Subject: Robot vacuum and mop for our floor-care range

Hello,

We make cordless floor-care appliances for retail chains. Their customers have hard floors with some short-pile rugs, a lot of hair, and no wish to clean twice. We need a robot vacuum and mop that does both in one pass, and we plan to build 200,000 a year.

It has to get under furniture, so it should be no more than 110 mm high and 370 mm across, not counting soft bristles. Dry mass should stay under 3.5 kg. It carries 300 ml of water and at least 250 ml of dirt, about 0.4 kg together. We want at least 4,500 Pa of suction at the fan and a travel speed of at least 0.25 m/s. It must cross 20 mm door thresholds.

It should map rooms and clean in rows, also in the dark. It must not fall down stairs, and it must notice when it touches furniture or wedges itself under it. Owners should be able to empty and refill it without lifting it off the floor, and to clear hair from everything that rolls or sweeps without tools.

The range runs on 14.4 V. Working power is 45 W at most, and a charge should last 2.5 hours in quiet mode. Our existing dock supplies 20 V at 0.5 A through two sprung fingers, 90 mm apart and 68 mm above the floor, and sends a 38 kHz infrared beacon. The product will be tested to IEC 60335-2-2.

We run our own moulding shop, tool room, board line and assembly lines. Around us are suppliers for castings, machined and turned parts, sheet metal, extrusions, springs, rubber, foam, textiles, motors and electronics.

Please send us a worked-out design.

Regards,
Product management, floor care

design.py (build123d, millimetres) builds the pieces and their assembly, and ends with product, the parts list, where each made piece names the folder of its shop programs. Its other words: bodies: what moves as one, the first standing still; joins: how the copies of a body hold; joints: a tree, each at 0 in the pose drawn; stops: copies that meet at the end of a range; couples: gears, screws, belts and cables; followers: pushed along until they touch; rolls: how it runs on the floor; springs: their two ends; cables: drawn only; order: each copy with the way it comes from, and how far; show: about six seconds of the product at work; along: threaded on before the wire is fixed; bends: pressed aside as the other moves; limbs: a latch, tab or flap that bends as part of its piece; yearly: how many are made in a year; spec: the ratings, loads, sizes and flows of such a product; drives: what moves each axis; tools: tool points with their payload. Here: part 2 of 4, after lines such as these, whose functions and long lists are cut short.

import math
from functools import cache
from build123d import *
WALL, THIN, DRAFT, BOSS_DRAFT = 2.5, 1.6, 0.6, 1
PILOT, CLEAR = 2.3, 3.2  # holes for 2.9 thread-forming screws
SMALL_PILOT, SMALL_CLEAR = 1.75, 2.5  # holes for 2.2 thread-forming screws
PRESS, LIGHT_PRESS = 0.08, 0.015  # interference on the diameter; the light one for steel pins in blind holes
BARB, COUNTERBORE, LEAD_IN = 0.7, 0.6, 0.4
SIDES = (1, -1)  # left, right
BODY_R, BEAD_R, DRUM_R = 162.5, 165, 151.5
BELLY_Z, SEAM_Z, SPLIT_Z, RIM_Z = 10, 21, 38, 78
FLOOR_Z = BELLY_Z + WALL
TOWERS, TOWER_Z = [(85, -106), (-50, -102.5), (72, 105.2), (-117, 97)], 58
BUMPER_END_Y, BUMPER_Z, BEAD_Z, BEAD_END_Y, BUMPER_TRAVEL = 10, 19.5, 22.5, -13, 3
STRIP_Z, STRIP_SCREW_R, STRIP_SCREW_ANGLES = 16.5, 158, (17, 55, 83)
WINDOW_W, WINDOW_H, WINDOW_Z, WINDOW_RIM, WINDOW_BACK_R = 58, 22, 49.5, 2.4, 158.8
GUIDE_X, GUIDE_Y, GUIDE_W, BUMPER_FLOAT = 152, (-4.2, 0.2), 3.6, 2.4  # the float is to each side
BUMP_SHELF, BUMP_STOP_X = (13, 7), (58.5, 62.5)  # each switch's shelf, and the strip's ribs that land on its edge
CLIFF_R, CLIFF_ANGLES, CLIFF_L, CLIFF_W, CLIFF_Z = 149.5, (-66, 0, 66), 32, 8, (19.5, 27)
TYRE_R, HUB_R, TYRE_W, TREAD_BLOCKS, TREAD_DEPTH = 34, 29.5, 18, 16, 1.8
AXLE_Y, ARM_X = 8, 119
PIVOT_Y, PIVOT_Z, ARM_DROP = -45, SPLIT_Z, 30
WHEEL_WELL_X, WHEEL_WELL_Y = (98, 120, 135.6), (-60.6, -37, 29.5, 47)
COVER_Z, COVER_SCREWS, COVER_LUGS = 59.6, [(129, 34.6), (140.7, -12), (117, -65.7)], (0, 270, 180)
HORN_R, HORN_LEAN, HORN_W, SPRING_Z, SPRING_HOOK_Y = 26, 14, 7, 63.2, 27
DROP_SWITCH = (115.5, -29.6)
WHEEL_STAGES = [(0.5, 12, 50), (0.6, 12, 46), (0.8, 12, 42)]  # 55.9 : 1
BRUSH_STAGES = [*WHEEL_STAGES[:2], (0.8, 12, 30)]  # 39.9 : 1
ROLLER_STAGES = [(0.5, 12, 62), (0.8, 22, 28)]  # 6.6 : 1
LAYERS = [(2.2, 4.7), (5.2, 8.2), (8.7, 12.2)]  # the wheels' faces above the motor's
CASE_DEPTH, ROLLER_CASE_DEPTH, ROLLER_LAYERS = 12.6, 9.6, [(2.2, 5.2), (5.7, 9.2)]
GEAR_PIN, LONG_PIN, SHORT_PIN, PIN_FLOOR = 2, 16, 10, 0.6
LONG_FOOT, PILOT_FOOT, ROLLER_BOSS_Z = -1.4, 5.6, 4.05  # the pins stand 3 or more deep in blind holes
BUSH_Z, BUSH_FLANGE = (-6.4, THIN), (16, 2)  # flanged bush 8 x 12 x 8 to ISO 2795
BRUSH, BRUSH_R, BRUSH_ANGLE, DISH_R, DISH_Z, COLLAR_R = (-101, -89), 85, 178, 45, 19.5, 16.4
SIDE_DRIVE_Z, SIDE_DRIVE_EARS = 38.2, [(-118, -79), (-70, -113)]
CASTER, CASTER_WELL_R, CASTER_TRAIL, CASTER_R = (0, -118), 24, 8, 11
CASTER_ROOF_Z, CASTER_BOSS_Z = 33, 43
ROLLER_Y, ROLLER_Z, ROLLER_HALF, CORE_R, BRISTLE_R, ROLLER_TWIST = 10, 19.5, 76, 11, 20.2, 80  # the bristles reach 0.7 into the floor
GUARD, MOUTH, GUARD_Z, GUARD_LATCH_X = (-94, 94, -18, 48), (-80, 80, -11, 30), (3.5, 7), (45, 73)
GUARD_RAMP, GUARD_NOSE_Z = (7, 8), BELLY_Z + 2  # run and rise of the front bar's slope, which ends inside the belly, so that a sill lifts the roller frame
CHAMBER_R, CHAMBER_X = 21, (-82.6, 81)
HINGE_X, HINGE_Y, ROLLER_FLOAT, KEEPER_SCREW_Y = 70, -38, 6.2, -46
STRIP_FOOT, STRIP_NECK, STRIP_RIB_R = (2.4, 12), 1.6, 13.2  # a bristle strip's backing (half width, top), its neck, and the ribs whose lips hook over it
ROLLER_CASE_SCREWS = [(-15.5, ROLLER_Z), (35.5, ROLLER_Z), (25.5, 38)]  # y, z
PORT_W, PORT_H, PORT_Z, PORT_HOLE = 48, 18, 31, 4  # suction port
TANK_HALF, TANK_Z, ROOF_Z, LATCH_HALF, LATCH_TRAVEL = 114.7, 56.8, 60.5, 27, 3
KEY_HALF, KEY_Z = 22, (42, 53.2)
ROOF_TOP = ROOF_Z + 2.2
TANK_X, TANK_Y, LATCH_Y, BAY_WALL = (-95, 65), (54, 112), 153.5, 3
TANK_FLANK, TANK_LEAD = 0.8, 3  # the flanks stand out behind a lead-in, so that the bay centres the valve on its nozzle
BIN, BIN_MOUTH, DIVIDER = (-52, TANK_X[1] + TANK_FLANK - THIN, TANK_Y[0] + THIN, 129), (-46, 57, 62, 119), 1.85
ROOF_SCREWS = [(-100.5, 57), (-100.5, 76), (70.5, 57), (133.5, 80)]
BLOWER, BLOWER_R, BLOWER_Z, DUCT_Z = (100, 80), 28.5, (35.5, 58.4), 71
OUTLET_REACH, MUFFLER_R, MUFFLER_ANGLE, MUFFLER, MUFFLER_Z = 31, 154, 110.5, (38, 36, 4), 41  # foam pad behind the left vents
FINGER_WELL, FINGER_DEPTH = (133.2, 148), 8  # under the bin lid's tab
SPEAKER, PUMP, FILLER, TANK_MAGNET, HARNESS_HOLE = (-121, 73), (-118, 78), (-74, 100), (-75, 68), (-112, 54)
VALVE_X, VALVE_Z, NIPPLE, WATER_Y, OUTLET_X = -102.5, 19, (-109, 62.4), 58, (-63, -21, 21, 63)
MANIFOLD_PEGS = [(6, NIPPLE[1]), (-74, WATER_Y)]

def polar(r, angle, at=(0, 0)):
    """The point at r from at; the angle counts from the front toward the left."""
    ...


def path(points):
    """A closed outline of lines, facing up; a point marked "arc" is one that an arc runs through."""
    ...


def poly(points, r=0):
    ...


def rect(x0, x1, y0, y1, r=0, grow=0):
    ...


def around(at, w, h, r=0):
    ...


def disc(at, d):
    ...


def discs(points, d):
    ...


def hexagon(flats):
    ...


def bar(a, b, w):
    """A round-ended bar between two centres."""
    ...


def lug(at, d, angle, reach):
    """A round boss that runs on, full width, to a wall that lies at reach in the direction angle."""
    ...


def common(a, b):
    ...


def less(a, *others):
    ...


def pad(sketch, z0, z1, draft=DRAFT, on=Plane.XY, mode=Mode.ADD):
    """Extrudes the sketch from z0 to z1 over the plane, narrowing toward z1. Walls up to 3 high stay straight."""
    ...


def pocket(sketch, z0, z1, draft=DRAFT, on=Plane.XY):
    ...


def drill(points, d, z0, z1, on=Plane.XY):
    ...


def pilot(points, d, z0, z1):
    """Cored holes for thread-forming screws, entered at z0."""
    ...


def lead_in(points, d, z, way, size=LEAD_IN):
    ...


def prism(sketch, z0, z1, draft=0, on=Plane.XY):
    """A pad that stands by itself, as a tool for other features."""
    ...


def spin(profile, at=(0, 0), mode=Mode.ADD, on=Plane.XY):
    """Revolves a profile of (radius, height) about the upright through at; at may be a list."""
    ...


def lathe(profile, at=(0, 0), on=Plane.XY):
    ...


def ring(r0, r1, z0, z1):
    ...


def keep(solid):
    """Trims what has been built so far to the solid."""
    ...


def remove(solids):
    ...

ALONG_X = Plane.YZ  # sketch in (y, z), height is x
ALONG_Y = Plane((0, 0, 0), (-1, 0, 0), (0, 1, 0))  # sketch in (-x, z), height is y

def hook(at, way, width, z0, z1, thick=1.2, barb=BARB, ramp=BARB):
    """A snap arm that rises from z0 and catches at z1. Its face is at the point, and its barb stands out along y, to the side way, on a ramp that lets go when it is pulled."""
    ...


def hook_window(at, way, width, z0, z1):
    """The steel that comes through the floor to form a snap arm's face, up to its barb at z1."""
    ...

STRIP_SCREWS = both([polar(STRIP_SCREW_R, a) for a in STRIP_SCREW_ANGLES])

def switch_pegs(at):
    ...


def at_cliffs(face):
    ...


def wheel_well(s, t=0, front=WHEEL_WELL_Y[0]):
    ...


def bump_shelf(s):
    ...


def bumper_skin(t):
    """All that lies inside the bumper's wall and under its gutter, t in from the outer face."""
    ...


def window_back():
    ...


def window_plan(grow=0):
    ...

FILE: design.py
def make_window():
    lens, flange = lathe([(WINDOW_BACK_R, 25), (161.4, 25), (161, 70), (WINDOW_BACK_R, 70)]), bumper_skin(WALL + 0.05) - window_back()
    with BuildPart() as part:
        add(lens.intersect(prism(window_plan(-0.1), -170, -150, on=ALONG_Y)).solids())
        add(flange.intersect(prism(window_plan(2), -170, -150, on=ALONG_Y)).solids())
    return part.part


def make_bumper_strip():
    stop_y = bump_shelf(1).bounding_box().min.Y - BUMPER_TRAVEL
    stops = [common(rect(s * x - 0.9, s * x + 0.9, -BODY_R, stop_y), disc((0, 0), 2 * (BODY_R - WALL + 0.4))) for x in BUMP_STOP_X for s in SIDES]
    with BuildPart() as part:
        spin([(147, STRIP_Z), (160.6, STRIP_Z), (163, BUMPER_Z - 0.8), (163, BUMPER_Z), (147, BUMPER_Z)])
        pad(poly([(-170, -170), (170, -170), (170, BUMPER_END_Y), (152, BUMPER_END_Y), (143, 0), (-143, 0), (-152, BUMPER_END_Y), (-170, BUMPER_END_Y)]), STRIP_Z, BUMPER_Z, mode=Mode.INTERSECT)
        pocket([common(disc((0, 0), 303), rect(-170, 170, -170, -34)), disc(BRUSH, 2 * (COLLAR_R + 3.8))] + at_cliffs(around((0, 0), CLIFF_L + 8, CLIFF_W + 6.6, 2)), STRIP_Z, BUMPER_Z)
        pad([bar((s * GUIDE_X, GUIDE_Y[0]), (s * GUIDE_X, GUIDE_Y[1]), GUIDE_W) for s in SIDES], BUMPER_Z, BUMPER_Z + 5)  # guide posts
        pad(stops, BUMPER_Z, SEAM_Z + WALL - 0.5)  # take a blow to the chassis before the switches bottom
        drill(STRIP_SCREWS, SMALL_CLEAR, STRIP_Z, BUMPER_Z)
        drill(STRIP_SCREWS, 4.8, STRIP_Z, STRIP_Z + 1.7)
    return part.part


# ---------------------------------------------------------------- gears and gear cases
def tooth_shift(teeth, mate):
    return 0.3 if teeth < 17 else -0.3 if mate < 17 else 0


def tip_radius(module, teeth, mate):
    return module * (teeth / 2 + 1 + tooth_shift(teeth, mate))


def involute(module, teeth, mate):
    """A 20 degree spur gear with 0.16 module of backlash in the pair, its first tooth on +x."""
    shift, pitch, alpha = tooth_shift(teeth, mate), module * teeth / 2, math.radians(20)
    base, tip, root = pitch * math.cos(alpha), tip_radius(module, teeth, mate), pitch - (1.25 - shift) * module
    inv = lambda a: math.tan(a) - a
    half = lambda r: (math.pi / 2 + 2 * shift * math.tan(alpha) - 0.08) / teeth + inv(alpha) - inv(math.acos(min(1, base / r)))
    low = max(base, root)
    flank = [(root, half(low))] * (root < base - 0.02) + [(low, half(low)), ((low + tip) / 2, half((low + tip) / 2), "arc"), (tip, half(tip))]
    at = lambda k, side, r, a, *mark: (r * math.cos(2 * math.pi * k / teeth + side * a), r * math.sin(2 * math.pi * k / teeth + side * a), *mark)
    return path([at(k, side, *p) for k in range(teeth) for side in (-1, 1) for p in flank[::-side]])


def wheel_of(stage):
    return involute(stage[0], stage[2], stage[1])


def pinion_of(stage):
    return involute(*stage)


def centre_distance(stage):
    return stage[0] * (stage[1] + stage[2]) / 2


def step(at, stage, angle):
    """The centre of the gear that meshes with the one at at, in the direction angle from +x."""
    return polar(centre_distance(stage), angle + 90, at)


def between(a, first, b, second):
    """The centre of the gear that meshes with those at a and b, to the left of the line from a to b."""
    d, r, s = math.dist(a, b), centre_distance(first), centre_distance(second)
    return step(a, first, math.degrees(math.atan2(b[1] - a[1], b[0] - a[0]) + math.acos((r * r + d * d - s * s) / (2 * r * d))))


def phases(centres, stages, last=0):
    """The angle of each gear at which its teeth lie in the next one's gaps."""
    angles = [last]
    for (a, b), (_, driver, follower) in list(zip(zip(centres, centres[1:]), stages))[::-1]:
        line = math.degrees(math.atan2(a[1] - b[1], a[0] - b[0]))
        angles.insert(0, (line + 180 - 180 / driver + (line - angles[0]) * follower / driver) % 360)
    return angles


# Each train lies in its case's plane, from the motor to the output
ARM_AXLE = (AXLE_Y - PIVOT_Y, TYRE_R - PIVOT_Z)
ARM_FIRST = step((0, 0), WHEEL_STAGES[0], 14.5)
ARM_TRAIN = [(0, 0), ARM_FIRST, between(ARM_FIRST, WHEEL_STAGES[1], ARM_AXLE, WHEEL_STAGES[2]), ARM_AXLE]
ARM_SCREWS = [(22.5, -13.2), (2.8, 14), (66.5, 12)]
SIDE_SECOND = step((0, 0), BRUSH_STAGES[2], 27)
SIDE_FIRST = step(SIDE_SECOND, BRUSH_STAGES[1], -78)
SIDE_TRAIN = [step(SIDE_FIRST, BRUSH_STAGES[0], 191), SIDE_FIRST, SIDE_SECOND, (0, 0)]
SIDE_SCREWS = [(20.5, 23.8), (32.2, 0.2), (-10.2, -12.2)]
ROLLER_MIDDLE = step((ROLLER_Y, ROLLER_Z), ROLLER_STAGES[1], 120)
ROLLER_TRAIN = [step(ROLLER_MIDDLE, ROLLER_STAGES[0], 148), ROLLER_MIDDLE, (ROLLER_Y, ROLLER_Z)]
ROLLER_LID_SCREWS = [(-18.5, 32.5), (19, 32), (-4.5, 55.3)]
MOTOR_HOLE_R, BIG_MOTOR_HOLE_R = 8.5, 8
PINION_Z, SHAFT_FLAT, GEAR_PLAY = (1.9, 5.4), 0.3, 0.15
GEAR_SEATS = [low - 0.15 for low, _ in LAYERS]


def motor_angle(train):
    """The motor's two screws stand square to the line to the first gear."""
    return math.degrees(math.atan2(train[1][1] - train[0][1], train[1][0] - train[0][0])) + 90


def motor_holes(train, r):
    return [polar(s * r, motor_angle(train) + 90, train[0]) for s in SIDES]


def lobes(train, stages, grow):
    radii = [11] + [tip_radius(m, z2, z1) + 0.6 for m, z1, z2 in stages]
    return [disc(c, 2 * (r + grow)) for c, r in zip(train, radii)]


def gear_tray(train, stages, screws, depth, seats, foot, boss_d, hole_r, hole_d):
    """A case's floor and wall, with the motor's seat, the pins' bosses and the lid's screw bosses."""
    pad(lobes(train, stages, THIN), 0, depth)
    pad(discs(screws, 5.1), 0, depth, BOSS_DRAFT)
    pocket(lobes(train, stages, 0), depth, THIN, BOSS_DRAFT)
    if foot < PIN_FLOOR:
        pad(discs(train[1:-1], 4.6), 0, foot - PIN_FLOOR - 0.2)
    for centre, seat in zip(train[1:-1], seats):
        pad(disc(centre, 4.4), THIN, seat, BOSS_DRAFT)
        lead_in([centre], GEAR_PIN, seat, -1, 0.3)
    drill(train[:1], boss_d + 0.1, 0, THIN)
    drill(motor_holes(train, hole_r), hole_d, 0, THIN)
    drill(train[1:-1], GEAR_PIN - LIGHT_PRESS, foot, depth)
    pilot(screws, SMALL_PILOT, depth, depth - 6.5)


def gear_lid(train, stages, screws, depth, layers, tip=LONG_FOOT + LONG_PIN):
    """Two pins, or one and the output shaft, lead the lid on; a spigot round the motor's lobe locates it."""
    pad(lobes(train, stages, THIN - 0.1) + discs(screws, 4.8), depth, depth + THIN)
    for centre, (_, high) in zip(train[1:-1], layers[1:]):
        pad(disc(centre, 4.4), depth, high + 0.3)
    away = math.degrees(math.atan2(train[0][1] - train[-1][1], train[0][0] - train[-1][0]))
    pad(disc(polar(3.5, away + 90, train[0]), 2.8), depth, PINION_Z[1] + 0.5, BOSS_DRAFT)  # keeps the pinion on its shaft
    spigot = lathe([(9.6, depth), (10.9, depth), (10.9, depth - 1.4), (10.4, depth - 2), (9.6, depth - 2)], train[0])
    add(spigot.intersect(prism(Pos(*train[0]) * Rot(0, 0, away) * rect(0, 12, -12, 12), depth - 3, depth + 1)).solids())
    pad(discs(train[1:-1], 4.4), depth, tip + PIN_FLOOR)
    drill(train[1:-1], GEAR_PIN + 0.05, 5, tip + 0.05)
    for centre, (_, high) in zip(train[1:-1], layers[1:]):
        lead_in([centre], GEAR_PIN + 0.05, high + 0.3, 1)
    drill(screws, SMALL_CLEAR, depth, depth + THIN)


def stub(r, z0, z1):
    """A journal with a chamfered end."""
    return [(0, z0), (r, z0), (r, z1 - LEAD_IN), (r - LEAD_IN, z1), (0, z1)]


def pinion(stage, shaft):
    with BuildPart() as part:
        pad(pinion_of(stage), *PINION_Z, 0)
        pocket(common(disc((0, 0), shaft - 0.06), rect(SHAFT_FLAT + 0.03 - shaft / 2, 2, -2, 2)), *PINION_Z, 0)  # pressed on the shaft's flat
        lead_in([(0, 0)], shaft - 0.06, PINION_Z[0], 1, 0.3)
    return part.part


def step_gear(first, second, low, high):
    with BuildPart() as part:
        pad(wheel_of(first), *low, 0)
        pad(pinion_of(second), low[1], high[1] + 0.15, 0)
        spin(ring(3 if second[1] < 17 else 4.4, tip_radius(first[0], first[2], first[1]) - 3, low[0], low[0] + 0.7), mode=Mode.SUBTRACT)
        if second[1] > 17:
            drill([(0, 0)], 4.7, low[0], ROLLER_BOSS_Z + 0.15)
            pocket(less(disc((0, 0), second[0] * second[1] - 5.6), disc((0, 0), 6.4)), high[1] + 0.15, low[1], BOSS_DRAFT)
        drill([(0, 0)], GEAR_PIN + GEAR_PLAY, 0, 13)
        lead_in([(0, 0)], GEAR_PIN + GEAR_PLAY, low[0] if second[1] < 17 else ROLLER_BOSS_Z + 0.15, 1, 0.3)
    return part.part


def make_motor_pinion():
    return pinion(WHEEL_STAGES[0], 2)


def make_roller_pinion():
    return pinion(ROLLER_STAGES[0], 2.3)


def make_first_gear():
    return step_gear(*WHEEL_STAGES[:2], *LAYERS[:2])


def make_second_gear():
    return step_gear(*WHEEL_STAGES[1:], *LAYERS[1:])


def make_roller_step_gear():
    return step_gear(*ROLLER_STAGES, *ROLLER_LAYERS)


# ---------------------------------------------------------------- drive wheels
# In a wheel module z runs outward from the arm's inner face, and the origin is the pivot
AXLE_FLATS, AXLE_END, HUB_WEB, TYRE_MID = 6.5, -14.2, (-16.7, -14.2), -10.5
HORN_TIP, FINGER_TIP = polar(HORN_R, 180 + HORN_LEAN), polar(HORN_R - 1.5, 180 + HORN_LEAN)


def make_axle_gear():
    low, high = LAYERS[2]
    with BuildPart() as part:
        pad(wheel_of(WHEEL_STAGES[2]), low, high, 0)
        spin([(0, -7), (3.76, -7), (3.84, -6.7), (3.93, THIN + 0.15), (4.85, THIN + 0.15), (5, low), (0, low)])
        pad(hexagon(AXLE_FLATS - 0.05), -7, AXLE_END)
        spin(ring(5.5, 13.5, high - 1.2, high), mode=Mode.SUBTRACT)
        spin(stub(3.45, high, CASE_DEPTH + THIN))
        pocket(disc((0, 0), 4.2), CASE_DEPTH + THIN, -5, BOSS_DRAFT)
        pilot([(0, 0)], PILOT, AXLE_END, -4)
    return part.part


def make_left_arm_case():
    with BuildPart() as part:
        # The sleeve round the motor is the inner pivot
        spin([(12.3, 0), (12.3, THIN), (14.8, THIN), (14.8, 0), (14.55, -20.8), (14.05, -20.8), (14.05, -23.6), (12.55, -23.6)])
        gear_tray(ARM_TRAIN, WHEEL_STAGES, ARM_SCREWS, CASE_DEPTH, GEAR_SEATS, LONG_FOOT, 6, MOTOR_HOLE_R, 2.2)
        pad(bar(polar(14.5, 180 + HORN_LEAN), FINGER_TIP, 5), 0, THIN)  # trips the drop switch
        shoulder = BUSH_Z[0] + BUSH_FLANGE[1]  # the bush is pressed in until its flange seats
        pad(disc(ARM_AXLE, 16), 0, shoulder)
        drill([ARM_AXLE], 12 - PRESS, shoulder, THIN)
        lead_in([ARM_AXLE], 12 - PRESS, shoulder, 1)
    return part.part


def make_right_arm_case():
    with BuildPart() as part:
        add(mirror(make_left_arm_case(), Plane.YZ, mode=Mode.PRIVATE))
    return part.part


def make_left_arm_lid():
    top = CASE_DEPTH + THIN
    with BuildPart() as part:
        pad(bar(polar(8, 180 + HORN_LEAN), HORN_TIP, HORN_W), CASE_DEPTH, top)  # the spring's horn
        gear_lid(ARM_TRAIN, WHEEL_STAGES, ARM_SCREWS, CASE_DEPTH, LAYERS)
        spin([(0, top), (4.5, top), (4.5, top + 2.2), (3, top + 2.2), (3, top + 5.2), (2.6, top + 5.6), (0, top + 5.6)])  # outer pivot
        pocket(disc((0, 0), 3.4), CASE_DEPTH, top + 4)
        drill([ARM_AXLE], 7.1, CASE_DEPTH, top)
        lead_in([ARM_AXLE], 7.1, CASE_DEPTH, 1, 0.3)
        drill([HORN_TIP], 2.5, CASE_DEPTH, top)
    return part.part


def make_right_arm_lid():
    with BuildPart() as part:
        add(mirror(make_left_arm_lid(), Plane.YZ, mode=Mode.PRIVATE))
    return part.part


def hub_body():
    """The hub's outline, with the bead that locks the tyre."""
    z0, z1 = TYRE_MID - TYRE_W / 2, TYRE_MID + TYRE_W / 2
    return lathe([(0, z0), (HUB_R - 0.1, z0), (HUB_R, TYRE_MID - 1), (HUB_R + 0.8, TYRE_MID - 1), (HUB_R + 0.8, TYRE_MID + 1), (HUB_R, TYRE_MID + 1), (HUB_R - 0.1, z1), (0, z1)])


def make_wheel_hub():
    with BuildPart() as part:
        add(hub_body())
        pocket(disc((0, 0), 2 * (HUB_R - WALL)), TYRE_MID - TYRE_W / 2, HUB_WEB[0])
        pocket(disc((0, 0), 2 * (HUB_R - WALL)), TYRE_MID + TYRE_W / 2, HUB_WEB[1])
        pad([Rot(0, 0, 60 * k) * rect(4, HUB_R - 1, -0.8, 0.8) for k in range(6)], HUB_WEB[1], -9)
        pad(disc((0, 0), 10.6), HUB_WEB[1], -7)
        pocket(hexagon(AXLE_FLATS + 0.1), -7, AXLE_END)
        drill([(0, 0)], CLEAR, *HUB_WEB)
    return part.part


def make_tyre():
    z0, z1, pitch = TYRE_MID - TYRE_W / 2, TYRE_MID + TYRE_W / 2, 360 / TREAD_BLOCKS
    groove = rect(TYRE_R - TREAD_DEPTH, TYRE_R + 2, -1.3, 1.3)
    with BuildPart() as part:
        spin([(27, z0), (TYRE_R - 0.9, z0), (TYRE_R - 0.1, z0 + 0.8), (TYRE_R, TYRE_MID - 0.6), (TYRE_R - 1, TYRE_MID - 0.5), (TYRE_R - 1, TYRE_MID + 0.5), (TYRE_R, TYRE_MID + 0.6),
              (TYRE_R - 0.1, z1 - 0.8), (TYRE_R - 0.9, z1), (27, z1)])
        remove(hub_body())
        pocket([Rot(0, 0, pitch * (k + 0.25)) * groove for k in range(TREAD_BLOCKS)], z0, TYRE_MID)
        pocket([Rot(0, 0, pitch * (k - 0.25)) * groove for k in range(TREAD_BLOCKS)], z1, TYRE_MID)
        for side, end in ((0.25, z0), (-0.25, z1)):  # a sipe behind the bar at each block's edge
            pocket([Rot(0, 0, pitch * (k + side + 0.25)) * rect(TYRE_R - 0.5, TYRE_R + 2, -0.5, 0.5) for k in range(TREAD_BLOCKS)], end, TYRE_MID)
    return part.part


SPRING_X = ARM_X + CASE_DEPTH + THIN / 2


@cache
def cover_skin(t):
    """The left wheel cover's body, t inside its outer face."""
    (x0, x1, _), wall = WHEEL_WELL_X, 1.8
    low = SPLIT_Z if t == 0 else SPLIT_Z - 4
    lean = (SPLIT_Z - low) * math.tan(math.radians(DRAFT))
    with BuildPart() as part:
        pad(disc((AXLE_Y, TYRE_R), 2 * (TYRE_R + 3.1 - t * THIN / wall)), x0 - 3, x1 + 3, 0, ALONG_X)
        pad(rect(x0, x1, -40, 60, 0, wall - t + lean), low, 80, mode=Mode.INTERSECT)
        pad(wheel_well(1, wall - t + lean), low, COVER_Z - t * THIN / wall)
    return part.part


def cover_rooms():
    """What the left cover's inside is formed by: its room, the halves of the two pivot bearings, and the window under the hook's barb."""
    return [cover_skin(1.8), prism(disc((PIVOT_Y, PIVOT_Z), 28.4), 94, 99, on=ALONG_X), prism(disc((PIVOT_Y, PIVOT_Z), 6.3), 135, 140, on=ALONG_X),
            hook_window((SPRING_X, SPRING_HOOK_Y - 1), 1, 3, COVER_Z - 3, SPRING_Z + 1)]

def make_left_wheel_cover():
    swing = math.radians(ARM_DROP - HORN_LEAN)
    stop_y = PIVOT_Y + (COVER_Z - PIVOT_Z) * math.tan(swing) + HORN_W / 2 / math.cos(swing)
    second = ARM_TRAIN[2]
    arm_top = PIVOT_Z + second[1] + tip_radius(0.6, 46, 12) + 0.6 + THIN
    with BuildPart() as part:
        add(cover_skin(0))
        pad([lug(p, 7, a, 4.5) for p, a in zip(COVER_SCREWS, COVER_LUGS)], SPLIT_Z, SPLIT_Z + WALL)
        pad(rect(136, 139.2, PIVOT_Y - 4.7, PIVOT_Y + 4.7), SPLIT_Z, SPLIT_Z + 5.5)
        remove(cover_rooms())
        pad(rect(ARM_X + 1.5, WHEEL_WELL_X[2] + 0.6, PIVOT_Y + second[0] - 1.2, PIVOT_Y + second[0] + 1.2), COVER_Z - 1, arm_top)  # the arm's upper stop
        pad(discs(switch_pegs(DROP_SWITCH), 2 + PRESS / 2), COVER_Z, COVER_Z + 3)
        add(hook((SPRING_X, SPRING_HOOK_Y - 1), 1, 3, COVER_Z - 0.5, SPRING_Z + 1, 3.2, 1.2, 0))
        pocket([rect(SPRING_X - 1.5, SPRING_X + 1.5, -57, stop_y), rect(ARM_X - 0.7, ARM_X + 2.3, -55.5, stop_y - 0.6)], COVER_Z, COVER_Z - 2)
        drill(COVER_SCREWS, CLEAR, SPLIT_Z, SPLIT_Z + WALL)
    return part.part


def make_right_wheel_cover():
    with BuildPart() as part:
        add(mirror(make_left_wheel_cover(), Plane.YZ, mode=Mode.PRIVATE))
    return part.part


# ---------------------------------------------------------------- side brush
# In the side drive z runs down from the motor's face, and the origin is on the brush's axis
SIDE_EARS = [(x - BRUSH[0], BRUSH[1] - y) for x, y in SIDE_DRIVE_EARS]
BRUSH_FLATS, BRUSH_SEAT_Z, BRUSH_TOP_Z, ARM_R = 5.5, 10.2, 16.4, 44
STUD_R, STUD_HOLE_R, STUD_BARB_R = 1.9, 2.1, 2.3  # the shaft's split end, which snaps through the brush's hub


def make_side_drive_case():
    with BuildPart() as part:
        pad([bar(ear, (ear[0] * 0.5, ear[1] * 0.5), 6.4) for ear in SIDE_EARS], 0, THIN)
        gear_tray(SIDE_TRAIN, BRUSH_STAGES, SIDE_SCREWS, CASE_DEPTH, GEAR_SEATS, LONG_FOOT, 6, MOTOR_HOLE_R, 2.2)
        pad(disc((0, 0), 4.6), THIN, GEAR_SEATS[2], BOSS_DRAFT)
        pocket(disc((0, 0), 2.4), 0, PILOT_FOOT - 1, BOSS_DRAFT)
        drill([(0, 0)], GEAR_PIN - LIGHT_PRESS, PILOT_FOOT, CASE_DEPTH)
        lead_in([(0, 0)], GEAR_PIN, GEAR_SEATS[2], -1, 0.3)
        drill(SIDE_EARS, SMALL_CLEAR, 0, THIN)
    return part.part


def make_side_drive_lid():
    with BuildPart() as part:
        gear_lid(SIDE_TRAIN, BRUSH_STAGES, SIDE_SCREWS, CASE_DEPTH, LAYERS)
        pad(disc((0, 0), 10.6), CASE_DEPTH + THIN, 19)
        drill([(0, 0)], 7.1, CASE_DEPTH, 19)
        lead_in([(0, 0)], 7.1, CASE_DEPTH, 1, 0.3)
    return part.part


def make_brush_gear():
    low, high = LAYERS[2]
    shoulder, end = SIDE_DRIVE_Z - BRUSH_TOP_Z, SIDE_DRIVE_Z - BRUSH_SEAT_Z
    with BuildPart() as part:
        pad(wheel_of(BRUSH_STAGES[2]), low, high, 0)
        spin([(0, high), (4.6, high), (4.6, CASE_DEPTH - 0.1), (3.47, CASE_DEPTH - 0.1), (3.37, shoulder - 0.3), (3.2, shoulder), (0, shoulder)])
        pad(hexagon(BRUSH_FLATS), shoulder, end)
        spin(ring(4, 9.5, low, low + 1.2), mode=Mode.SUBTRACT)
        drill([(0, 0)], GEAR_PIN + GEAR_PLAY, low, PILOT_FOOT + SHORT_PIN + 0.2)
        # A stud with two barbs, split so that the brush snaps on and pulls off by hand
        catch = end + 2 + STUD_R - STUD_HOLE_R + 0.05
        stud = lathe([(0, end - 0.5), (STUD_R, end - 0.5), (STUD_R, catch), (STUD_BARB_R, catch + 0.4), (STUD_BARB_R, catch + 0.65), (1.6, catch + 1.35), (0, catch + 1.35)])
        add(stud.intersect(prism(rect(-1.2, 1.2, -4, 4), end - 1, end + 4)).solids())
        pocket(rect(-4, 4, -0.6, 0.6), end + 4, shoulder + 1)
    return part.part


def arm_cone(up):
    """The cone that the brush's arms follow, raised by up."""
    return [(11, 11 + up), (28, 5.2 + up), (ARM_R, 3.6 + up)]


def make_tuft():
    """Along +x from the brush's axis; its root lies in the arm."""
    rows = [(ARM_R - 6, 2.6, 3.2, 4.8), (ARM_R + 1, 3, 2.7, 4.5), (68, 8, 0.9, 2.9), (BRUSH_R, 15, 0, 1.3)]
    with BuildPart() as part:
        loft([ALONG_X.offset(x) * rect(-w / 2, w / 2, z0, z1) for x, w, z0, z1 in rows], ruled=True)
    return part.part


def brush_hub_body():
    return prism(hexagon(BRUSH_FLATS + 3.1), BRUSH_SEAT_Z - 2, BRUSH_TOP_Z, DRAFT)


def make_brush_hub():
    """The hard insert that takes the drive and snaps onto the shaft."""
    with BuildPart() as part:
        add(brush_hub_body())
        pocket(hexagon(BRUSH_FLATS + 0.2), BRUSH_TOP_Z, BRUSH_SEAT_Z)
        drill([(0, 0)], 2 * STUD_HOLE_R, BRUSH_SEAT_Z - 2, BRUSH_SEAT_Z)
    return part.part


def make_side_brush():
    arms = lathe(arm_cone(-1.9) + arm_cone(1.9)[::-1])
    with BuildPart() as part:
        spin([(0, 6.4), (5, 6.4), (11, 9.4, "arc"), (14, BRUSH_TOP_Z - 1.5), (14, BRUSH_TOP_Z), (0, BRUSH_TOP_Z)])
        for k in range(3):
            add(arms.intersect(prism(Rot(0, 0, 120 * k) * rect(8, 50, -2.4, 2.4), 0, 20)).solids())
            remove(Rot(0, 0, 120 * k) * make_tuft())
        spin([(6.3, BRUSH_TOP_Z), (6.4, 9.8), (9.8, 11.4, "arc"), (12, BRUSH_TOP_Z)], mode=Mode.SUBTRACT)
        remove(brush_hub_body())
        drill([(0, 0)], 5.4, 6, BRUSH_SEAT_Z - 2)
    return part.part


# ---------------------------------------------------------------- caster
CASTER_POCKET, CASTER_POCKET_Z, CASTER_RIM_Z = (-11, 11, -4.5, 25), 23, 26
STEM_R, STEM_HEAD, STEM_GROOVE = 2, (3.2, 1.3), CASTER_BOSS_Z - CASTER_POCKET_Z + 0.15


@cache
def caster_skin(t):
    top = CASTER_RIM_Z if t == 0 else CASTER_RIM_Z + 4
    with BuildPart() as part:
        spin([(0, 5 + t), (16 - 0.6 * t, 5 + t), (20.6 - t, 12 + 0.4 * t, "arc"), (22 - t, 21), (22.1 - t, top), (0, top)])
        pad(poly([(-24, 19.5 + 1.25 * t), (-5, 5 + 1.25 * t), (1.7, 0), (30, 0), (30, 32), (-24, 32)]), -25, 25, 0, ALONG_X, Mode.INTERSECT)
    return part.part


def caster_pocket():
    return prism(rect(*CASTER_POCKET, 2), 4, CASTER_POCKET_Z, DRAFT)


CASTER_AXLE, CASTER_JAW = (3, 30), 0.95


def caster_forks():
    """What frees the two snap forks from below: the axle's seat and throat, the slit ahead of the sprung jaw, and the window round each end of the axle."""
    y, z, r, x0, x1 = CASTER_TRAIL, CASTER_R, CASTER_AXLE[0] / 2, CASTER_POCKET[1] - 0.5, CASTER_AXLE[1] / 2 + 0.3
    seat = path([(y - r - 0.4, 4), (y + r + 0.4, 4), (y + r, z), (*polar(r, 140, (y, z)), "arc"), polar(r, 205, (y, z)), (y - 0.7, z - 1.3), (y - CASTER_JAW, z - 1.3), (y - CASTER_JAW, z - 1.7)])
    slit = poly([(y - 4.3, 4), (y - 3.05, 4), (y - 3.2, 19), (y - 4.15, 19)])
    rooms = [prism(side, s * x0, s * x1, on=ALONG_X) for s in SIDES for side in (seat, slit)]
    return rooms + pad([rect(s * (x0 + 2.3), s * (x1 + 0.1), y - 4.35, y + r + 0.5) for s in SIDES], 4, z + 0.5, mode=Mode.PRIVATE)


def make_caster_body():
    with BuildPart() as part:
        pad(rect(*CASTER_POCKET, 3.8, 1.8), 4, CASTER_POCKET_Z + 1.8)
        keep(caster_skin(0.9))
        add(caster_skin(0) - caster_skin(1.8))
        pad(disc((0, 0), 8.6), CASTER_POCKET_Z + 1, CASTER_ROOF_Z - 0.05, 1.5)
        remove(caster_pocket())
        drill([(0, 0)], 2 * STEM_R - 0.04, CASTER_POCKET_Z, CASTER_ROOF_Z)
        pocket(disc((0, 0), 2 * STEM_R + 0.25), CASTER_POCKET_Z, CASTER_ROOF_Z - 3, BOSS_DRAFT)
        # The roller and its axle pull out of the forks by hand, to clear hair
        y, z = CASTER_TRAIL, CASTER_R
        behind_jaw = poly([(y - CASTER_JAW, z - 1.3), (y - 0.58, z - 1.3), (y - 0.35, CASTER_RIM_Z), (y - 1.75, CASTER_RIM_Z), (y - 1.52, z - 0.55)])
        remove(caster_forks() + [prism(behind_jaw, s * (CASTER_POCKET[1] - 0.5), s * (CASTER_POCKET[1] + 2.5), on=ALONG_X) for s in SIDES])
    return part.part


def make_caster_roller():
    with BuildPart() as part:
        spin([(1.75, -10.5), (3.2, -10.5), (3.4, -1), (6.8, -1), (7, -9.5), (8.2, -9.5), (CASTER_R, 0, "arc"), (8.2, 9.5), (7, 9.5), (6.8, 1), (3.4, 1), (3.2, 10.5), (1.75, 10.5), (1.6, 0)])
    return part.part


def make_caster_stem():
    r, (head_r, head), groove = STEM_R, STEM_HEAD, STEM_GROOVE
    with BuildPart() as part:
        spin([(0, -head), (head_r - 0.2, -head), (head_r, 0.2 - head), (head_r, 0), (r, 0), (r, groove), (1.61, groove), (1.61, groove + 0.65), (r, groove + 0.65), (r, groove + 2.3), (1.7, groove + 2.6), (0, groove + 2.6)])
    return part.part


# ---------------------------------------------------------------- main roller
# The roller's own z is its axis, with the driven end at +z; in the gear case z runs outward from the motor's face
ROLLER_FLATS, ROLLER_BEARING_Z, CAP_BEARING_Z, SHELF = 5, -4.4, -83, 1.2
SPOUT_Y, COLLAR_L = 36.2, 3


def vault(r, low=GUARD_Z[1]):
    """The chamber's section: half round over the roller, with walls that lean in on the outside and out on the inside."""
    lean = (ROLLER_Z - low) * (0.011 if r <= CHAMBER_R + 1 else -0.011)
    return path([(ROLLER_Y - r - lean, low), (ROLLER_Y + r + lean, low), (ROLLER_Y + r, ROLLER_Z), (ROLLER_Y, ROLLER_Z + r, "arc"), (ROLLER_Y - r, ROLLER_Z)])


def chamber(t=0):
    """The room in the roller frame, t into its wall."""
    body = prism(vault(CHAMBER_R + t, 0), CHAMBER_X[0] - 3, CHAMBER_X[1] + 5, on=ALONG_X)
    return body.intersect(prism(rect(CHAMBER_X[0] - t - 0.2, 100, -30, 50), 0, 45, DRAFT)).solids()[0]


def spout_passage():
    return prism(around((0, PORT_Z), PORT_W - 3.2, PORT_H - 3.2, 4.4), SPOUT_Y + 1, ROLLER_Y + 2, DRAFT, ALONG_Y)


def make_roller_frame():
    x0, x1 = CHAMBER_X[0] - WALL, CHAMBER_X[1]
    front, rear = GUARD_LATCH_X
    with BuildPart() as part:
        pad(vault(CHAMBER_R + 1.8), x0 - 1, x1, 0, ALONG_X)
        pocket(poly([(2 - x0, 0), (-x0 - 0.22, 0), (-x0, ROLLER_Z), (-x0 - 0.3, 45), (2 - x0, 45)]), -30, 50, 0, ALONG_Y)
        pad(around((0, PORT_Z), PORT_W + 0.5, PORT_H + 0.5, 6.25), ROLLER_Y, SPOUT_Y, DRAFT, ALONG_Y)
        # Hinge arms, and the shelves that the guard's latches catch on
        shelves = [rect(s * HINGE_X - 4, s * HINGE_X + 4, HINGE_Y, -11) for s in SIDES] + [rect(s * front - 8, s * front + 8, GUARD[2] + 1.6, -11) for s in SIDES]
        pad(shelves + [rect(s * rear - 7, s * rear + 7, 31, GUARD[3] - 1.6) for s in SIDES], ROLLER_Z - SHELF, ROLLER_Z + SHELF)
        for s in SIDES:
            pad(disc((HINGE_Y, ROLLER_Z), 5), s * HINGE_X - 7, s * HINGE_X + 7, 0, ALONG_X)
        y, z = ROLLER_CASE_SCREWS[2]
        pad(discs(ROLLER_CASE_SCREWS, 4.8) + [poly([(y - 2.4, z), (y - 4, z - 4), (y + 2.5, z - 7), (y + 2.4, z)])], x1 - 6.5, x1, 0, ALONG_X)
        pad([rect(-14, -11, ROLLER_Z - 2, ROLLER_Z + 2), rect(31, 34, ROLLER_Z - 2, ROLLER_Z + 2)], x1 - 6.5, x1, 0, ALONG_X)
        remove([chamber(), spout_passage()])
        pocket(path([(ROLLER_Y - 5.6, 5), (ROLLER_Y + 5.6, 5), (ROLLER_Y + 5.4, ROLLER_Z), (ROLLER_Y, ROLLER_Z + 5.4, "arc"), (ROLLER_Y - 5.4, ROLLER_Z)]), x0 - 1, x0 + 4, 0, ALONG_X)
        drill(ROLLER_CASE_SCREWS, SMALL_PILOT, x1 - 5.6, x1, ALONG_X)
    return part.part


def make_hinge_keeper():
    """Its screw is at the origin; the key under it lies between the bearing's two ribs."""
    with BuildPart() as part:
        pad(rect(-6.6, 6.6, -3.5, HINGE_Y - KEEPER_SCREW_Y + 5, 0.8), 0, WALL)
        pad(rect(-4.2, 4.2, 2.8, 4.6), 0, -2, 5)
        drill([(0, 0)], SMALL_CLEAR, 0, WALL)
        drill([(0, 0)], 4.5, WALL - COUNTERBORE, WALL)
    return part.part


def make_roller_gear_case():
    axis = ROLLER_TRAIN[2]
    with BuildPart() as part:
        pad([vault(CHAMBER_R + 1.8)] + discs(ROLLER_CASE_SCREWS, 7.4), 0, THIN)
        gear_tray(ROLLER_TRAIN, ROLLER_STAGES, ROLLER_LID_SCREWS, ROLLER_CASE_DEPTH, [ROLLER_BOSS_Z], PIN_FLOOR, 10, BIG_MOTOR_HOLE_R, 2.7)
        pad(disc(axis, 16.4), 0, ROLLER_BEARING_Z)
        drill([axis], 13 - PRESS, ROLLER_BEARING_Z, ROLLER_BEARING_Z + 5)
        lead_in([axis], 13 - PRESS, ROLLER_BEARING_Z, 1)
        drill([axis], 10.6, 0, THIN)
        drill(ROLLER_CASE_SCREWS, SMALL_CLEAR, 0, THIN)
    return part.part


def make_roller_gear_lid():
    with BuildPart() as part:
        gear_lid(ROLLER_TRAIN, ROLLER_STAGES, ROLLER_LID_SCREWS, ROLLER_CASE_DEPTH, ROLLER_LAYERS, PIN_FLOOR + SHORT_PIN)
        drill(ROLLER_TRAIN[2:], 5.15, ROLLER_CASE_DEPTH, ROLLER_CASE_DEPTH + THIN)
    return part.part


def make_roller_drive_gear():
    (low, high), seat, end = ROLLER_LAYERS[1], ROLLER_BEARING_Z + 5, ROLLER_HALF - CHAMBER_X[1] - 4
    with BuildPart() as part:
        pad(wheel_of(ROLLER_STAGES[1]), low, high, 0)
        spin([(0, ROLLER_BEARING_Z - 0.4), (2.9, ROLLER_BEARING_Z - 0.4), (3.01, ROLLER_BEARING_Z), (3.01, seat), (3.65, seat), (3.8, low), (0, low)])
        pad(hexagon(ROLLER_FLATS), ROLLER_BEARING_Z - 0.4, end, BOSS_DRAFT)
        spin(stub(2.5, high, ROLLER_CASE_DEPTH + THIN))
        spin(ring(4.5, 8.6, high - 1.2, high), mode=Mode.SUBTRACT)
        pocket(disc((0, 0), 2.8), ROLLER_CASE_DEPTH + THIN, -2, BOSS_DRAFT)
    return part.part


def make_roller_core():
    with BuildPart() as part:
        spin([(0, ROLLER_HALF - 7), (0, ROLLER_HALF), (4.6, ROLLER_HALF), (4.7, ROLLER_HALF - 5), (9, ROLLER_HALF - 5), (9.1, ROLLER_HALF), (CORE_R, ROLLER_HALF), (CORE_R, -ROLLER_HALF), (9.5, -ROLLER_HALF), (8.15, ROLLER_HALF - 7)])
        pocket(hexagon(ROLLER_FLATS + 0.2), ROLLER_HALF, ROLLER_HALF - 4.6)
    return part.part


def make_roller_plug():
    bore = 1.5 - PRESS / 2
    with BuildPart() as part:
        spin([(bore, 0.3 - ROLLER_HALF), (bore + 0.3, -ROLLER_HALF), (9.5, -ROLLER_HALF), (9.435, 7 - ROLLER_HALF), (7.9, 7 - ROLLER_HALF), (7.8, 1.8 - ROLLER_HALF), (3.3, 1.8 - ROLLER_HALF), (3.2, 8.2 - ROLLER_HALF), (0, 8.2 - ROLLER_HALF), (0, 7 - ROLLER_HALF), (bore, 7 - ROLLER_HALF)])
    return part.part


def make_roller_cap():
    z = -ROLLER_HALF - 0.6
    with BuildPart() as part:  # hair shield and bearing seat
        spin([(3.55 + LEAD_IN, z), (11.6, z), (11.6, z - 1.5), (5.3, z - 1.5), (5.2, -86), (0, -86), (0, -84.4), (2.7, -84.4), (2.7, CAP_BEARING_Z), (3.5 - PRESS / 2, CAP_BEARING_Z), (3.5 - PRESS / 2, CAP_BEARING_Z + 3), (3.55, z - LEAD_IN)])
    return part.part


def chevron(section, half):
    """The section, twisted from the middle of the roller toward each end."""
    first = Rot(0, 0, -ROLLER_TWIST / 2) * section
    arm = Solid.extrude_linear_with_rotation(first, (0, 0, 0), (0, 0, half), ROLLER_TWIST)
    return arm.fuse(arm.mirror(Plane.XY)).solids()[0]


STRIP_ANGLES, STRIP_HALF = (90, 270), ROLLER_HALF - 2


def strip_side(s):
    """One flank of a bristle strip, from the core over its backing to the top of the rib."""
    w, top = STRIP_FOOT
    return [(10, s * w), (top, s * w), (top, s * STRIP_NECK), (STRIP_RIB_R, s * STRIP_NECK)]


def make_roller_blades():
    """Blades, end rings, and the pairs of ribs that form a T-slot for each bristle strip."""
    ribs = [poly(strip_side(s) + [(STRIP_RIB_R, s * 3.6), (8.4, s * 6.2)]) for s in SIDES]
    with BuildPart() as part:
        add([Rot(0, 0, a) * chevron(poly([(10, -1), (18.4, -0.6), (18.4, 0.6), (10, 1)]), STRIP_HALF + 1) for a in (0, 180)])
        add([Rot(0, 0, a) * chevron(rib, STRIP_HALF + 1) for a in STRIP_ANGLES for rib in ribs])
        spin(ring(10, STRIP_RIB_R + 0.8, STRIP_HALF, ROLLER_HALF))
        spin(ring(10, STRIP_RIB_R + 0.8, -ROLLER_HALF, -STRIP_HALF))
        drill([(0, 0)], 2 * CORE_R, -ROLLER_HALF, ROLLER_HALF)
    return part.part


def make_bristle_strip():
    with BuildPart() as part:
        add(chevron(poly([*strip_side(-1), (BRISTLE_R, -2), (BRISTLE_R, 2), *strip_side(1)[::-1]]), STRIP_HALF))
        drill([(0, 0)], 2 * CORE_R, -ROLLER_HALF, ROLLER_HALF)
    return part.part


# The front hooks catch square; the rear ones are ramped, and let go when their loops are pulled
GUARD_HOOKS = [((s * x, y), way, ramp) for s in SIDES for x, y, way, ramp in ((GUARD_LATCH_X[0], GUARD[2] + 1.5, 1, 0), (GUARD_LATCH_X[1], GUARD[3] - 1.5, -1, BARB))]
GUARD_CATCH_Z, LIP_Y, GUARD_RECESSES = ROLLER_Z + SHELF + 0.05, 33, [(79, 93, -8, 28), (-92, -89, -12, 32)]


def under_guard_ramp():
    """All that lies under the slope of the guard's front bar, and ahead of it."""
    (run, rise), y, low = GUARD_RAMP, MOUTH[2] - 1, GUARD_Z[0]
    return prism(poly([(y, 0), (y, low), (y - run, low + rise), (-BODY_R, low + rise), (-BODY_R, 0)]), -BODY_R, BODY_R, on=ALONG_X)


def make_roller_guard():
    (low, high), (x0, x1, y0, y1) = GUARD_Z, GUARD[:4]
    nose = prism(poly([(y0 - 1, high), (y0 + 5, high), (y0 + 1.2, GUARD_NOSE_Z), (y0 - 1, GUARD_NOSE_Z)]), x0 - 1, x1 + 1, on=ALONG_X)
    with BuildPart() as part:
        pad(rect(*GUARD, 1.5), high, low)
        add(nose.intersect(prism(rect(*GUARD, 1.5), high, GUARD_NOSE_Z, DRAFT)).solids())
        pocket(poly([(36, 2), (36, low), (39, high - THIN), (y1 + 1, high - THIN), (y1 + 1, 2)]), x0 - 1, x1 + 1, 0, ALONG_X)
        pocket(rect(*MOUTH, 1), high, low - 0.1)
        pocket([rect(*sides) for sides in GUARD_RECESSES], high, low + THIN)
        for s in SIDES:  # finger loops of the two latches
            x = s * GUARD_LATCH_X[1]
            pad(less(rect(x - 10, x + 10, 39.4, y1 - 0.2, 3.5), rect(x - 8.2, x + 8.2, 41.2, y1 + 1, 2)), high - 1, low, 0)
        for at, way, ramp in GUARD_HOOKS:
            add(hook(at, way, 10, high - 0.5, GUARD_CATCH_Z, ramp=ramp))
            remove(hook_window(at, way, 10, 0, GUARD_CATCH_Z))  # the front hooks' windows show from below
        # Lugs that take the floor's drag to the frame's walls, and the rest and the tab that hold the roller's cap
        pad([around((s * 60, ROLLER_Y + side * (CHAMBER_R + 3)), 10, 2) for s in SIDES for side in SIDES] + [rect(CHAMBER_X[0] + 0.2, MOUTH[0] - 0.5, -9.5, -4.5)], high, high + 3)
        pad(rect(-84.5, -82.7, ROLLER_Y - 5, ROLLER_Y + 5), high - 0.5, ROLLER_Z - 5.3)
        pad(rect(-88.2, -86.1, ROLLER_Y - 5, ROLLER_Y + 5), high - 0.5, ROLLER_Z + 2)
        pocket(rect(-78, 78, LIP_Y - 0.5, LIP_Y + 0.5), low, low + 2.2)
        remove(under_guard_ramp())
    return part.part


def make_scraper_lip():
    with BuildPart() as part:
        pad(rect(-78, 78, 0, 5), 0, 1)
    return part.part


BELLOWS_Y, FOLD_DEPTH, FOLD_STEP, FOLD_T = SPOUT_Y - COLLAR_L, 3.8, 2.5, 1.1
BELLOWS_NECK = (49.55 - BELLOWS_Y, 52.45 - BELLOWS_Y)
BELLOWS_L = BELLOWS_NECK[1] + 1.25
FOLDS = [(COLLAR_L + 0.6 + FOLD_STEP * k, FOLD_DEPTH * (k % 2)) for k in range(5)]
BELLOWS_BORE = [(0, -0.3), (COLLAR_L + 0.1, -0.3), *FOLDS, (BELLOWS_NECK[0] - 0.7, PORT_HOLE - 1), (BELLOWS_L, PORT_HOLE - 1)]
BELLOWS_SKIN = [(0, FOLD_T), *[(z, g + FOLD_T) for z, g in FOLDS], (BELLOWS_NECK[0] - 0.45, PORT_HOLE + 0.9), (BELLOWS_NECK[0], PORT_HOLE + 0.9)]


def port_plan(grow):
    return around((0, 0), PORT_W + 2 * grow, PORT_H + 2 * grow, 6 + grow)


def bellows_sleeve(sections):
    return loft([Plane.XY.offset(z) * port_plan(grow) for z, grow in sections], ruled=True, mode=Mode.PRIVATE).solid()


def make_bellows():
    """z runs rearward from the collar on the spout to the bead and the flange that hold it in the bay's wall."""
    with BuildPart() as part:
        add(bellows_sleeve(BELLOWS_SKIN))
        pad(port_plan(PORT_HOLE + 0.2), *BELLOWS_NECK)
        pad(port_plan(PORT_HOLE + 1.3), BELLOWS_NECK[1], BELLOWS_L)
        remove(bellows_sleeve(BELLOWS_BORE))
    return part.part


# ---------------------------------------------------------------- bay roof and air duct
FILTER_PORT = (-40, 51, 66, 115)


def duct_plan(grow):
    """Over the filter, then through a neck to the blower's eye."""
    return [rect(*FILTER_PORT, 4 + grow, 0.6 + grow), poly([(45, 65.4 - grow), (BLOWER[0], BLOWER[1] - 14.6 - grow), (BLOWER[0], BLOWER[1] + 14.6 + grow), (45, 99 + grow)]), disc(BLOWER, 2 * (15 + grow))]


def make_bay_roof():
    top = ROOF_TOP
    with BuildPart() as part:
        pad(common(disc((0, 0), 318.6), rect(-170, 170, TANK_Y[0] - 4, 170)), ROOF_Z, top)
        pad(duct_plan(THIN), top, DUCT_Z)
        pocket(duct_plan(0), DUCT_Z, top)
        pocket([rect(*FILTER_PORT, 3.4), disc(BLOWER, 26), disc(SPEAKER, 24), rect(-9.5, 9.5, LATCH_Y + 2, 170), disc(HARNESS_HOLE, 13)], ROOF_Z, top)
        pad([rect(x - 0.8, x + 0.8, FILTER_PORT[2] - 1, FILTER_PORT[3] + 1) for x in (-10, 20)], ROOF_Z, top + 1.4)
        spin(ring(14.05, 15.6, top, top + 3), SPEAKER)
        pad([rect(-60, 60, 125, 126.4), rect(-96, -45, 90, 91.4), rect(-60.7, -59.3, 56, 125.5)], top, top + 3)
        drill(ROOF_SCREWS, CLEAR, ROOF_Z, top)
        drill(TOWERS[2:], 7, ROOF_Z, top)
    return part.part


def make_duct_lid():
    with BuildPart() as part:
        pad(duct_plan(THIN - 0.1), DUCT_Z, DUCT_Z + THIN)
        pad([rect(FILTER_PORT[0] - 0.5, FILTER_PORT[0] + 0.7, 72, 109), rect(-32, 44, FILTER_PORT[2] - 0.5, FILTER_PORT[2] + 0.7), rect(-32, 44, FILTER_PORT[3] - 0.7, FILTER_PORT[3] + 0.5)], DUCT_Z, DUCT_Z - 1.5)
    return part.part


def flat_frame(outer, inner, thickness):
    with BuildPart() as part:
        pad(outer, 0, thickness, 0)
        if inner:
            pocket(inner, 0, thickness, 0)
    return part.part


def make_filter_seal():
    x0, x1, y0, y1 = FILTER_PORT
    return flat_frame(rect(x0 - 1.5, x1 + 1.5, y0, y1, 7, 6), rect(*FILTER_PORT, 3, 1), 3)


def make_port_seal():
    return flat_frame(port_plan(PORT_HOLE + 5), port_plan(PORT_HOLE + 1.5), 3)


def make_blower_seal():
    return flat_frame(disc((0, 0), 44), disc((0, 0), 28), 3)


def make_blower_mount():
    return flat_frame(disc((0, 0), 50), disc((0, 0), 35), 3)


def make_exhaust_foam():
    return flat_frame(around((0, 0), *MUFFLER[:2], 1), None, MUFFLER[2])


def make_battery_pad():
    return flat_frame(around((0, 0), 18, 50, 2), None, 2)


# ---------------------------------------------------------------- bin and tank
TANK_FOOT, TANK_TOP = FLOOR_Z + 0.3, TANK_Z + THIN
LEDGE_Z, TRAY_Z, FLAP_T = TANK_Z - 1, 46.4, 0.6
LATCH_SPRING_Y, LATCH_SPRING_Z = 156.3, (33.6, 45)


def tank_plan(t):
    (x0, x1), (y0, y1), half = TANK_X, TANK_Y, TANK_HALF - 1.8 * t
    left, right, full = x1 + TANK_FLANK - t, x0 - TANK_FLANK + t, y0 + TANK_LEAD + t
    return poly([(x0 + t, y0 + t), (x1 - t, y0 + t), (left, full), (left, y1 + t), (half, y1 + t), (half, 170), (-half, 170), (-half, y1 + t), (right, y1 + t), (right, full)])


@cache
def tank_skin(t):
    with BuildPart() as part:
        pad(tank_plan(t), TANK_Z, TANK_FOOT + t)
        pad(disc((0, 0), 2 * (BODY_R - t)), TANK_Z, 0, mode=Mode.INTERSECT)
        pocket(rect(-LATCH_HALF, LATCH_HALF, LATCH_Y, 175, 0, t + 0.5), TANK_Z - 47.7, TANK_Z + 0.1)
    return part.part


def tank_ports(start=TANK_Y[0] - 1):
    return [prism(around((0, PORT_Z), PORT_W - 4, PORT_H - 4, 4), start, TANK_Y[0] + 3, on=ALONG_Y), prism(disc((-VALVE_X, VALVE_Z), 7), start, TANK_Y[1] + 3, on=ALONG_Y)]


def make_tank():
    with BuildPart() as part:
        add(tank_skin(0))
        remove((tank_skin(THIN) - prism(rect(*BIN, 0, DIVIDER), TANK_FOOT, TANK_Z + 0.1, DRAFT)).solids())  # water
        pad(around((VALVE_X, TANK_Y[1] + THIN), 11, 1.3), TANK_FOOT + 1, VALVE_Z + 5.5)  # fills the valve's groove
        pocket(rect(*BIN, 3), TANK_Z, TANK_FOOT + THIN)  # dirt
        remove(tank_ports())
    return part.part


def finger_well(grow):
    return rect(LID_X - 12, LID_X + 12, *FINGER_WELL, 3 + grow, grow)


def make_tank_top():
    with BuildPart() as part:
        pad(common(tank_plan(0), disc((0, 0), 2 * BODY_R)), TANK_Z, TANK_TOP)
        pad(common(less(disc((0, 0), 2 * BODY_R), disc((0, 0), 2 * BODY_R - 3.6)), rect(-TANK_HALF + 1, TANK_HALF - 1, 100, 170)), TANK_TOP, ROOF_Z - 0.4)
        pad([rect(*BIN_MOUTH, 3, 5.7), disc(FILLER, 19.2), disc(TANK_MAGNET, 9)], TANK_Z, LEDGE_Z - THIN)
        pocket(rect(*BIN_MOUTH, 2, 4.1), TANK_TOP, LEDGE_Z)
        pocket(poly([(TANK_Y[0] - 0.3, TANK_TOP - 1.2), (TANK_Y[0] + 3.6, TANK_TOP + 0.1), (TANK_Y[0] - 0.3, TANK_TOP + 0.1)]), BIN[0], BIN[1] - 2, 0, ALONG_X)  # leads in under the filter's seal
        pocket([rect(*BIN_MOUTH, 2), disc(FILLER, 16), rect(-8.3, 8.3, 156.2, 159.6)], TANK_TOP, LEDGE_Z - THIN, 0)
        pocket(around(FILLER, 21, 4), LEDGE_Z - THIN, TANK_Z)  # lets the air out through the filler's neck, so that the tank fills to its top
        pad(finger_well(THIN), TANK_Z, TANK_TOP - FINGER_DEPTH - THIN)
        pocket(finger_well(0), TANK_TOP, TANK_TOP - FINGER_DEPTH)
        drill([TANK_MAGNET], 6.05, TANK_TOP - 3, TANK_TOP)
    return part.part


def make_lid_gasket():
    return flat_frame(rect(*BIN_MOUTH, 2, 3.7), rect(*BIN_MOUTH, 2, 0.2), 1.5)


LID_Z, LID_CATCH_Z, LID_X, LID_TAB_Z = LEDGE_Z + 1, LEDGE_Z - THIN - 0.03, sum(BIN_MOUTH[:2]) / 2, TANK_TOP + 0.1
LID_TAB_END = FINGER_WELL[0] + 4.5


def make_bin_lid():
    (x0, x1, y0, y1), catch = BIN_MOUTH, LID_CATCH_Z
    mid, cell = (y0 + y1) / 2, (x1 - x0 - 8) / 4
    with BuildPart() as part:
        pad(rect(*BIN_MOUTH, 1.8, 3.8), LID_Z, TANK_TOP)
        pad(rect(*BIN_MOUTH, 2, -0.2), LID_Z, TRAY_Z)
        pocket(rect(*BIN_MOUTH, 1, -1.8), TANK_TOP, TRAY_Z + THIN)
        pocket([rect(x0 + 5 + k * cell, x0 + 3 + (k + 1) * cell, *ys, 2) for k in range(4) for ys in ((y0 + 5, mid - 1), (mid + 1, y1 - 5))], TRAY_Z, TRAY_Z + THIN)
        # A ramped barb on each long wall, and the tab that lifts the lid
        pad([poly([(y - s * 0.6, catch + 0.9), (y + s * 0.4, catch - 0.6), (y + s * 0.4, catch - 1), (y - s * 0.6, catch - 3.6)]) for y, s in ((y1, 1), (y0, -1))], LID_X - 8, LID_X + 8, 0, ALONG_X)
        pad(rect(LID_X - 15, LID_X + 15, y1 + 2.2, y1 + 3.8), TANK_TOP, LID_TAB_Z)
        pad(rect(LID_X - 15, LID_X + 15, y1 + 2.2, LID_TAB_END), LID_TAB_Z, ROOF_Z - 0.4)
    return part.part


def make_inlet_flap():
    return flat_frame(rect(-25, 25, 0, 27, 3), None, FLAP_T)


def make_fill_plug():
    with BuildPart() as part:
        spin([(0, 1.5), (10.5, 1.5), (10.5, 0), (8.3, 0), (8.25, -4.2), (8.5, -4.6), (7.5, -5.6), (6.2, -5.6), (6.1, 0), (0, 0)])
        pad(bar((0, 9), (0, 15), 7), 0, 1.5)
        drill([(0, 0)], 0.8, 0, 1.5)  # lets air in as the pump draws
    return part.part


def curved(r0, r1, half, z0, z1, corner=0, draft=0):
    """A panel of the tank's rear wall, moulded along y."""
    panel = prism(rect(-half, half, z0, z1, corner), LATCH_Y - 2, 170, draft, ALONG_Y)
    return panel.intersect(lathe(ring(r0, r1, 0, 70))).solids()[0]

def make_latch_cover():
    half = LATCH_HALF - 0.2
    with BuildPart() as part:
        pad(rect(-half, half, TANK_FOOT, TANK_Z + 0.1), LATCH_Y - 1, 164, on=ALONG_Y)
        pocket(rect(-half + 1.8, half - 1.8, TANK_FOOT + 1.8, 70), LATCH_Y - 1, 164, on=ALONG_Y)
        add(curved(160.1, 163, half - 1, TANK_FOOT + 1, TANK_Z))
        pad(rect(-half + 1, half - 1, LATCH_SPRING_Z[0] - THIN, LATCH_SPRING_Z[0]), 161, LATCH_Y - 1, on=ALONG_Y)  # the spring's shelf
        pad([rect(s * 2.5, s * 3.8, LATCH_SPRING_Z[0] - 0.5, LATCH_SPRING_Z[0] + 2) for s in SIDES], 161, LATCH_Y + 1, on=ALONG_Y)
        keep(lathe([(0, TANK_FOOT), (BODY_R - 0.45, TANK_FOOT), (BODY_R, TANK_Z), (0, TANK_Z)]))
        remove(tank_skin(0))
        pocket([rect(-KEY_HALF - 0.25, KEY_HALF + 0.25, KEY_Z[0] - LATCH_TRAVEL, KEY_Z[1] + 0.25, 1.5), rect(-20, 20, 20, 31.4, 1.5)], 170, 158, 0, ALONG_Y)
    return part.part


def make_latch():
    top, foot = ROOF_Z + 1.8, KEY_Z[0] - LATCH_TRAVEL
    with BuildPart() as part:
        add([curved(157, 159.8, 24.6, foot, TANK_Z, 1), curved(156.7, 159.3, 8, 50, top), curved(159, 163.2, KEY_HALF + 0.15, KEY_Z[0] - 0.15, KEY_Z[1] + 0.15, 1.55, BOSS_DRAFT)])
        # Back ribs, the spring's notch and the tongue's ramp
        pad([rect(x - 0.8, x + 0.8, foot, TANK_Z) for x in (-15, 15)] + [rect(-4, 4, LATCH_SPRING_Z[1], LATCH_SPRING_Z[1] + THIN)], 157.5, LATCH_Y + 0.15, BOSS_DRAFT, ALONG_Y)
        pocket(rect(-2.6, 2.6, foot - 1, LATCH_SPRING_Z[1]), 150, 158.8, 0, ALONG_Y)
        pocket(rect(-2.6, 2.6, foot - 1, KEY_Z[0] - 0.3), 150, 165, 0, ALONG_Y)
        remove(curved(160.2, 165, KEY_HALF - 2, KEY_Z[0] + 2, KEY_Z[1] - 2))  # the finger presses on its lower ledge
        pocket(poly([(156, top - 2.8), (158.7, top + 0.01), (156, top + 0.01)]), -9, 9, 0, ALONG_X)
    return part.part


def make_water_nozzle():
    """z runs rearward from the flange's face on the bay's wall."""
    with BuildPart() as part:
        spin([(0.65, -7), (1.48, -7), (1.58, -1.4), (3.4, -1.4), (3.4, 0), (2.45, 0), (2.45, 2.8), (1.62, 2.8), (1.52, 7), (1.15, 7.8), (0.65, 7.8), (0.55, 0)])
    return part.part


def water_grooves(w):
    return [bar(NIPPLE, (0, NIPPLE[1]), w), bar((0, NIPPLE[1]), (0, WATER_Y), w), bar((OUTLET_X[0], WATER_Y), (OUTLET_X[-1], WATER_Y), w)]


def make_manifold():
    """Fed at its middle; the outer holes are wider, so that all four drip alike."""
    y = WATER_Y
    with BuildPart() as part:
        pad([bar(NIPPLE, MANIFOLD_PEGS[0], 6.4), bar(MANIFOLD_PEGS[1], (OUTLET_X[-1], y), 6.4)], BELLY_Z, BELLY_Z - 3, 3)
        pocket(water_grooves(2.6), BELLY_Z, BELLY_Z - 1.6)
        pad(discs([(x, y) for x in OUTLET_X], 4), BELLY_Z - 3, 4.2, 3)
        pad(discs(MANIFOLD_PEGS, 1.7), BELLY_Z, BELLY_Z + 1.6)
        drill([(x, y) for x in OUTLET_X[1:3]], 1, 4, BELLY_Z)
        drill([(x, y) for x in OUTLET_X[::3]], 1.2, 4, BELLY_Z)
    return part.part
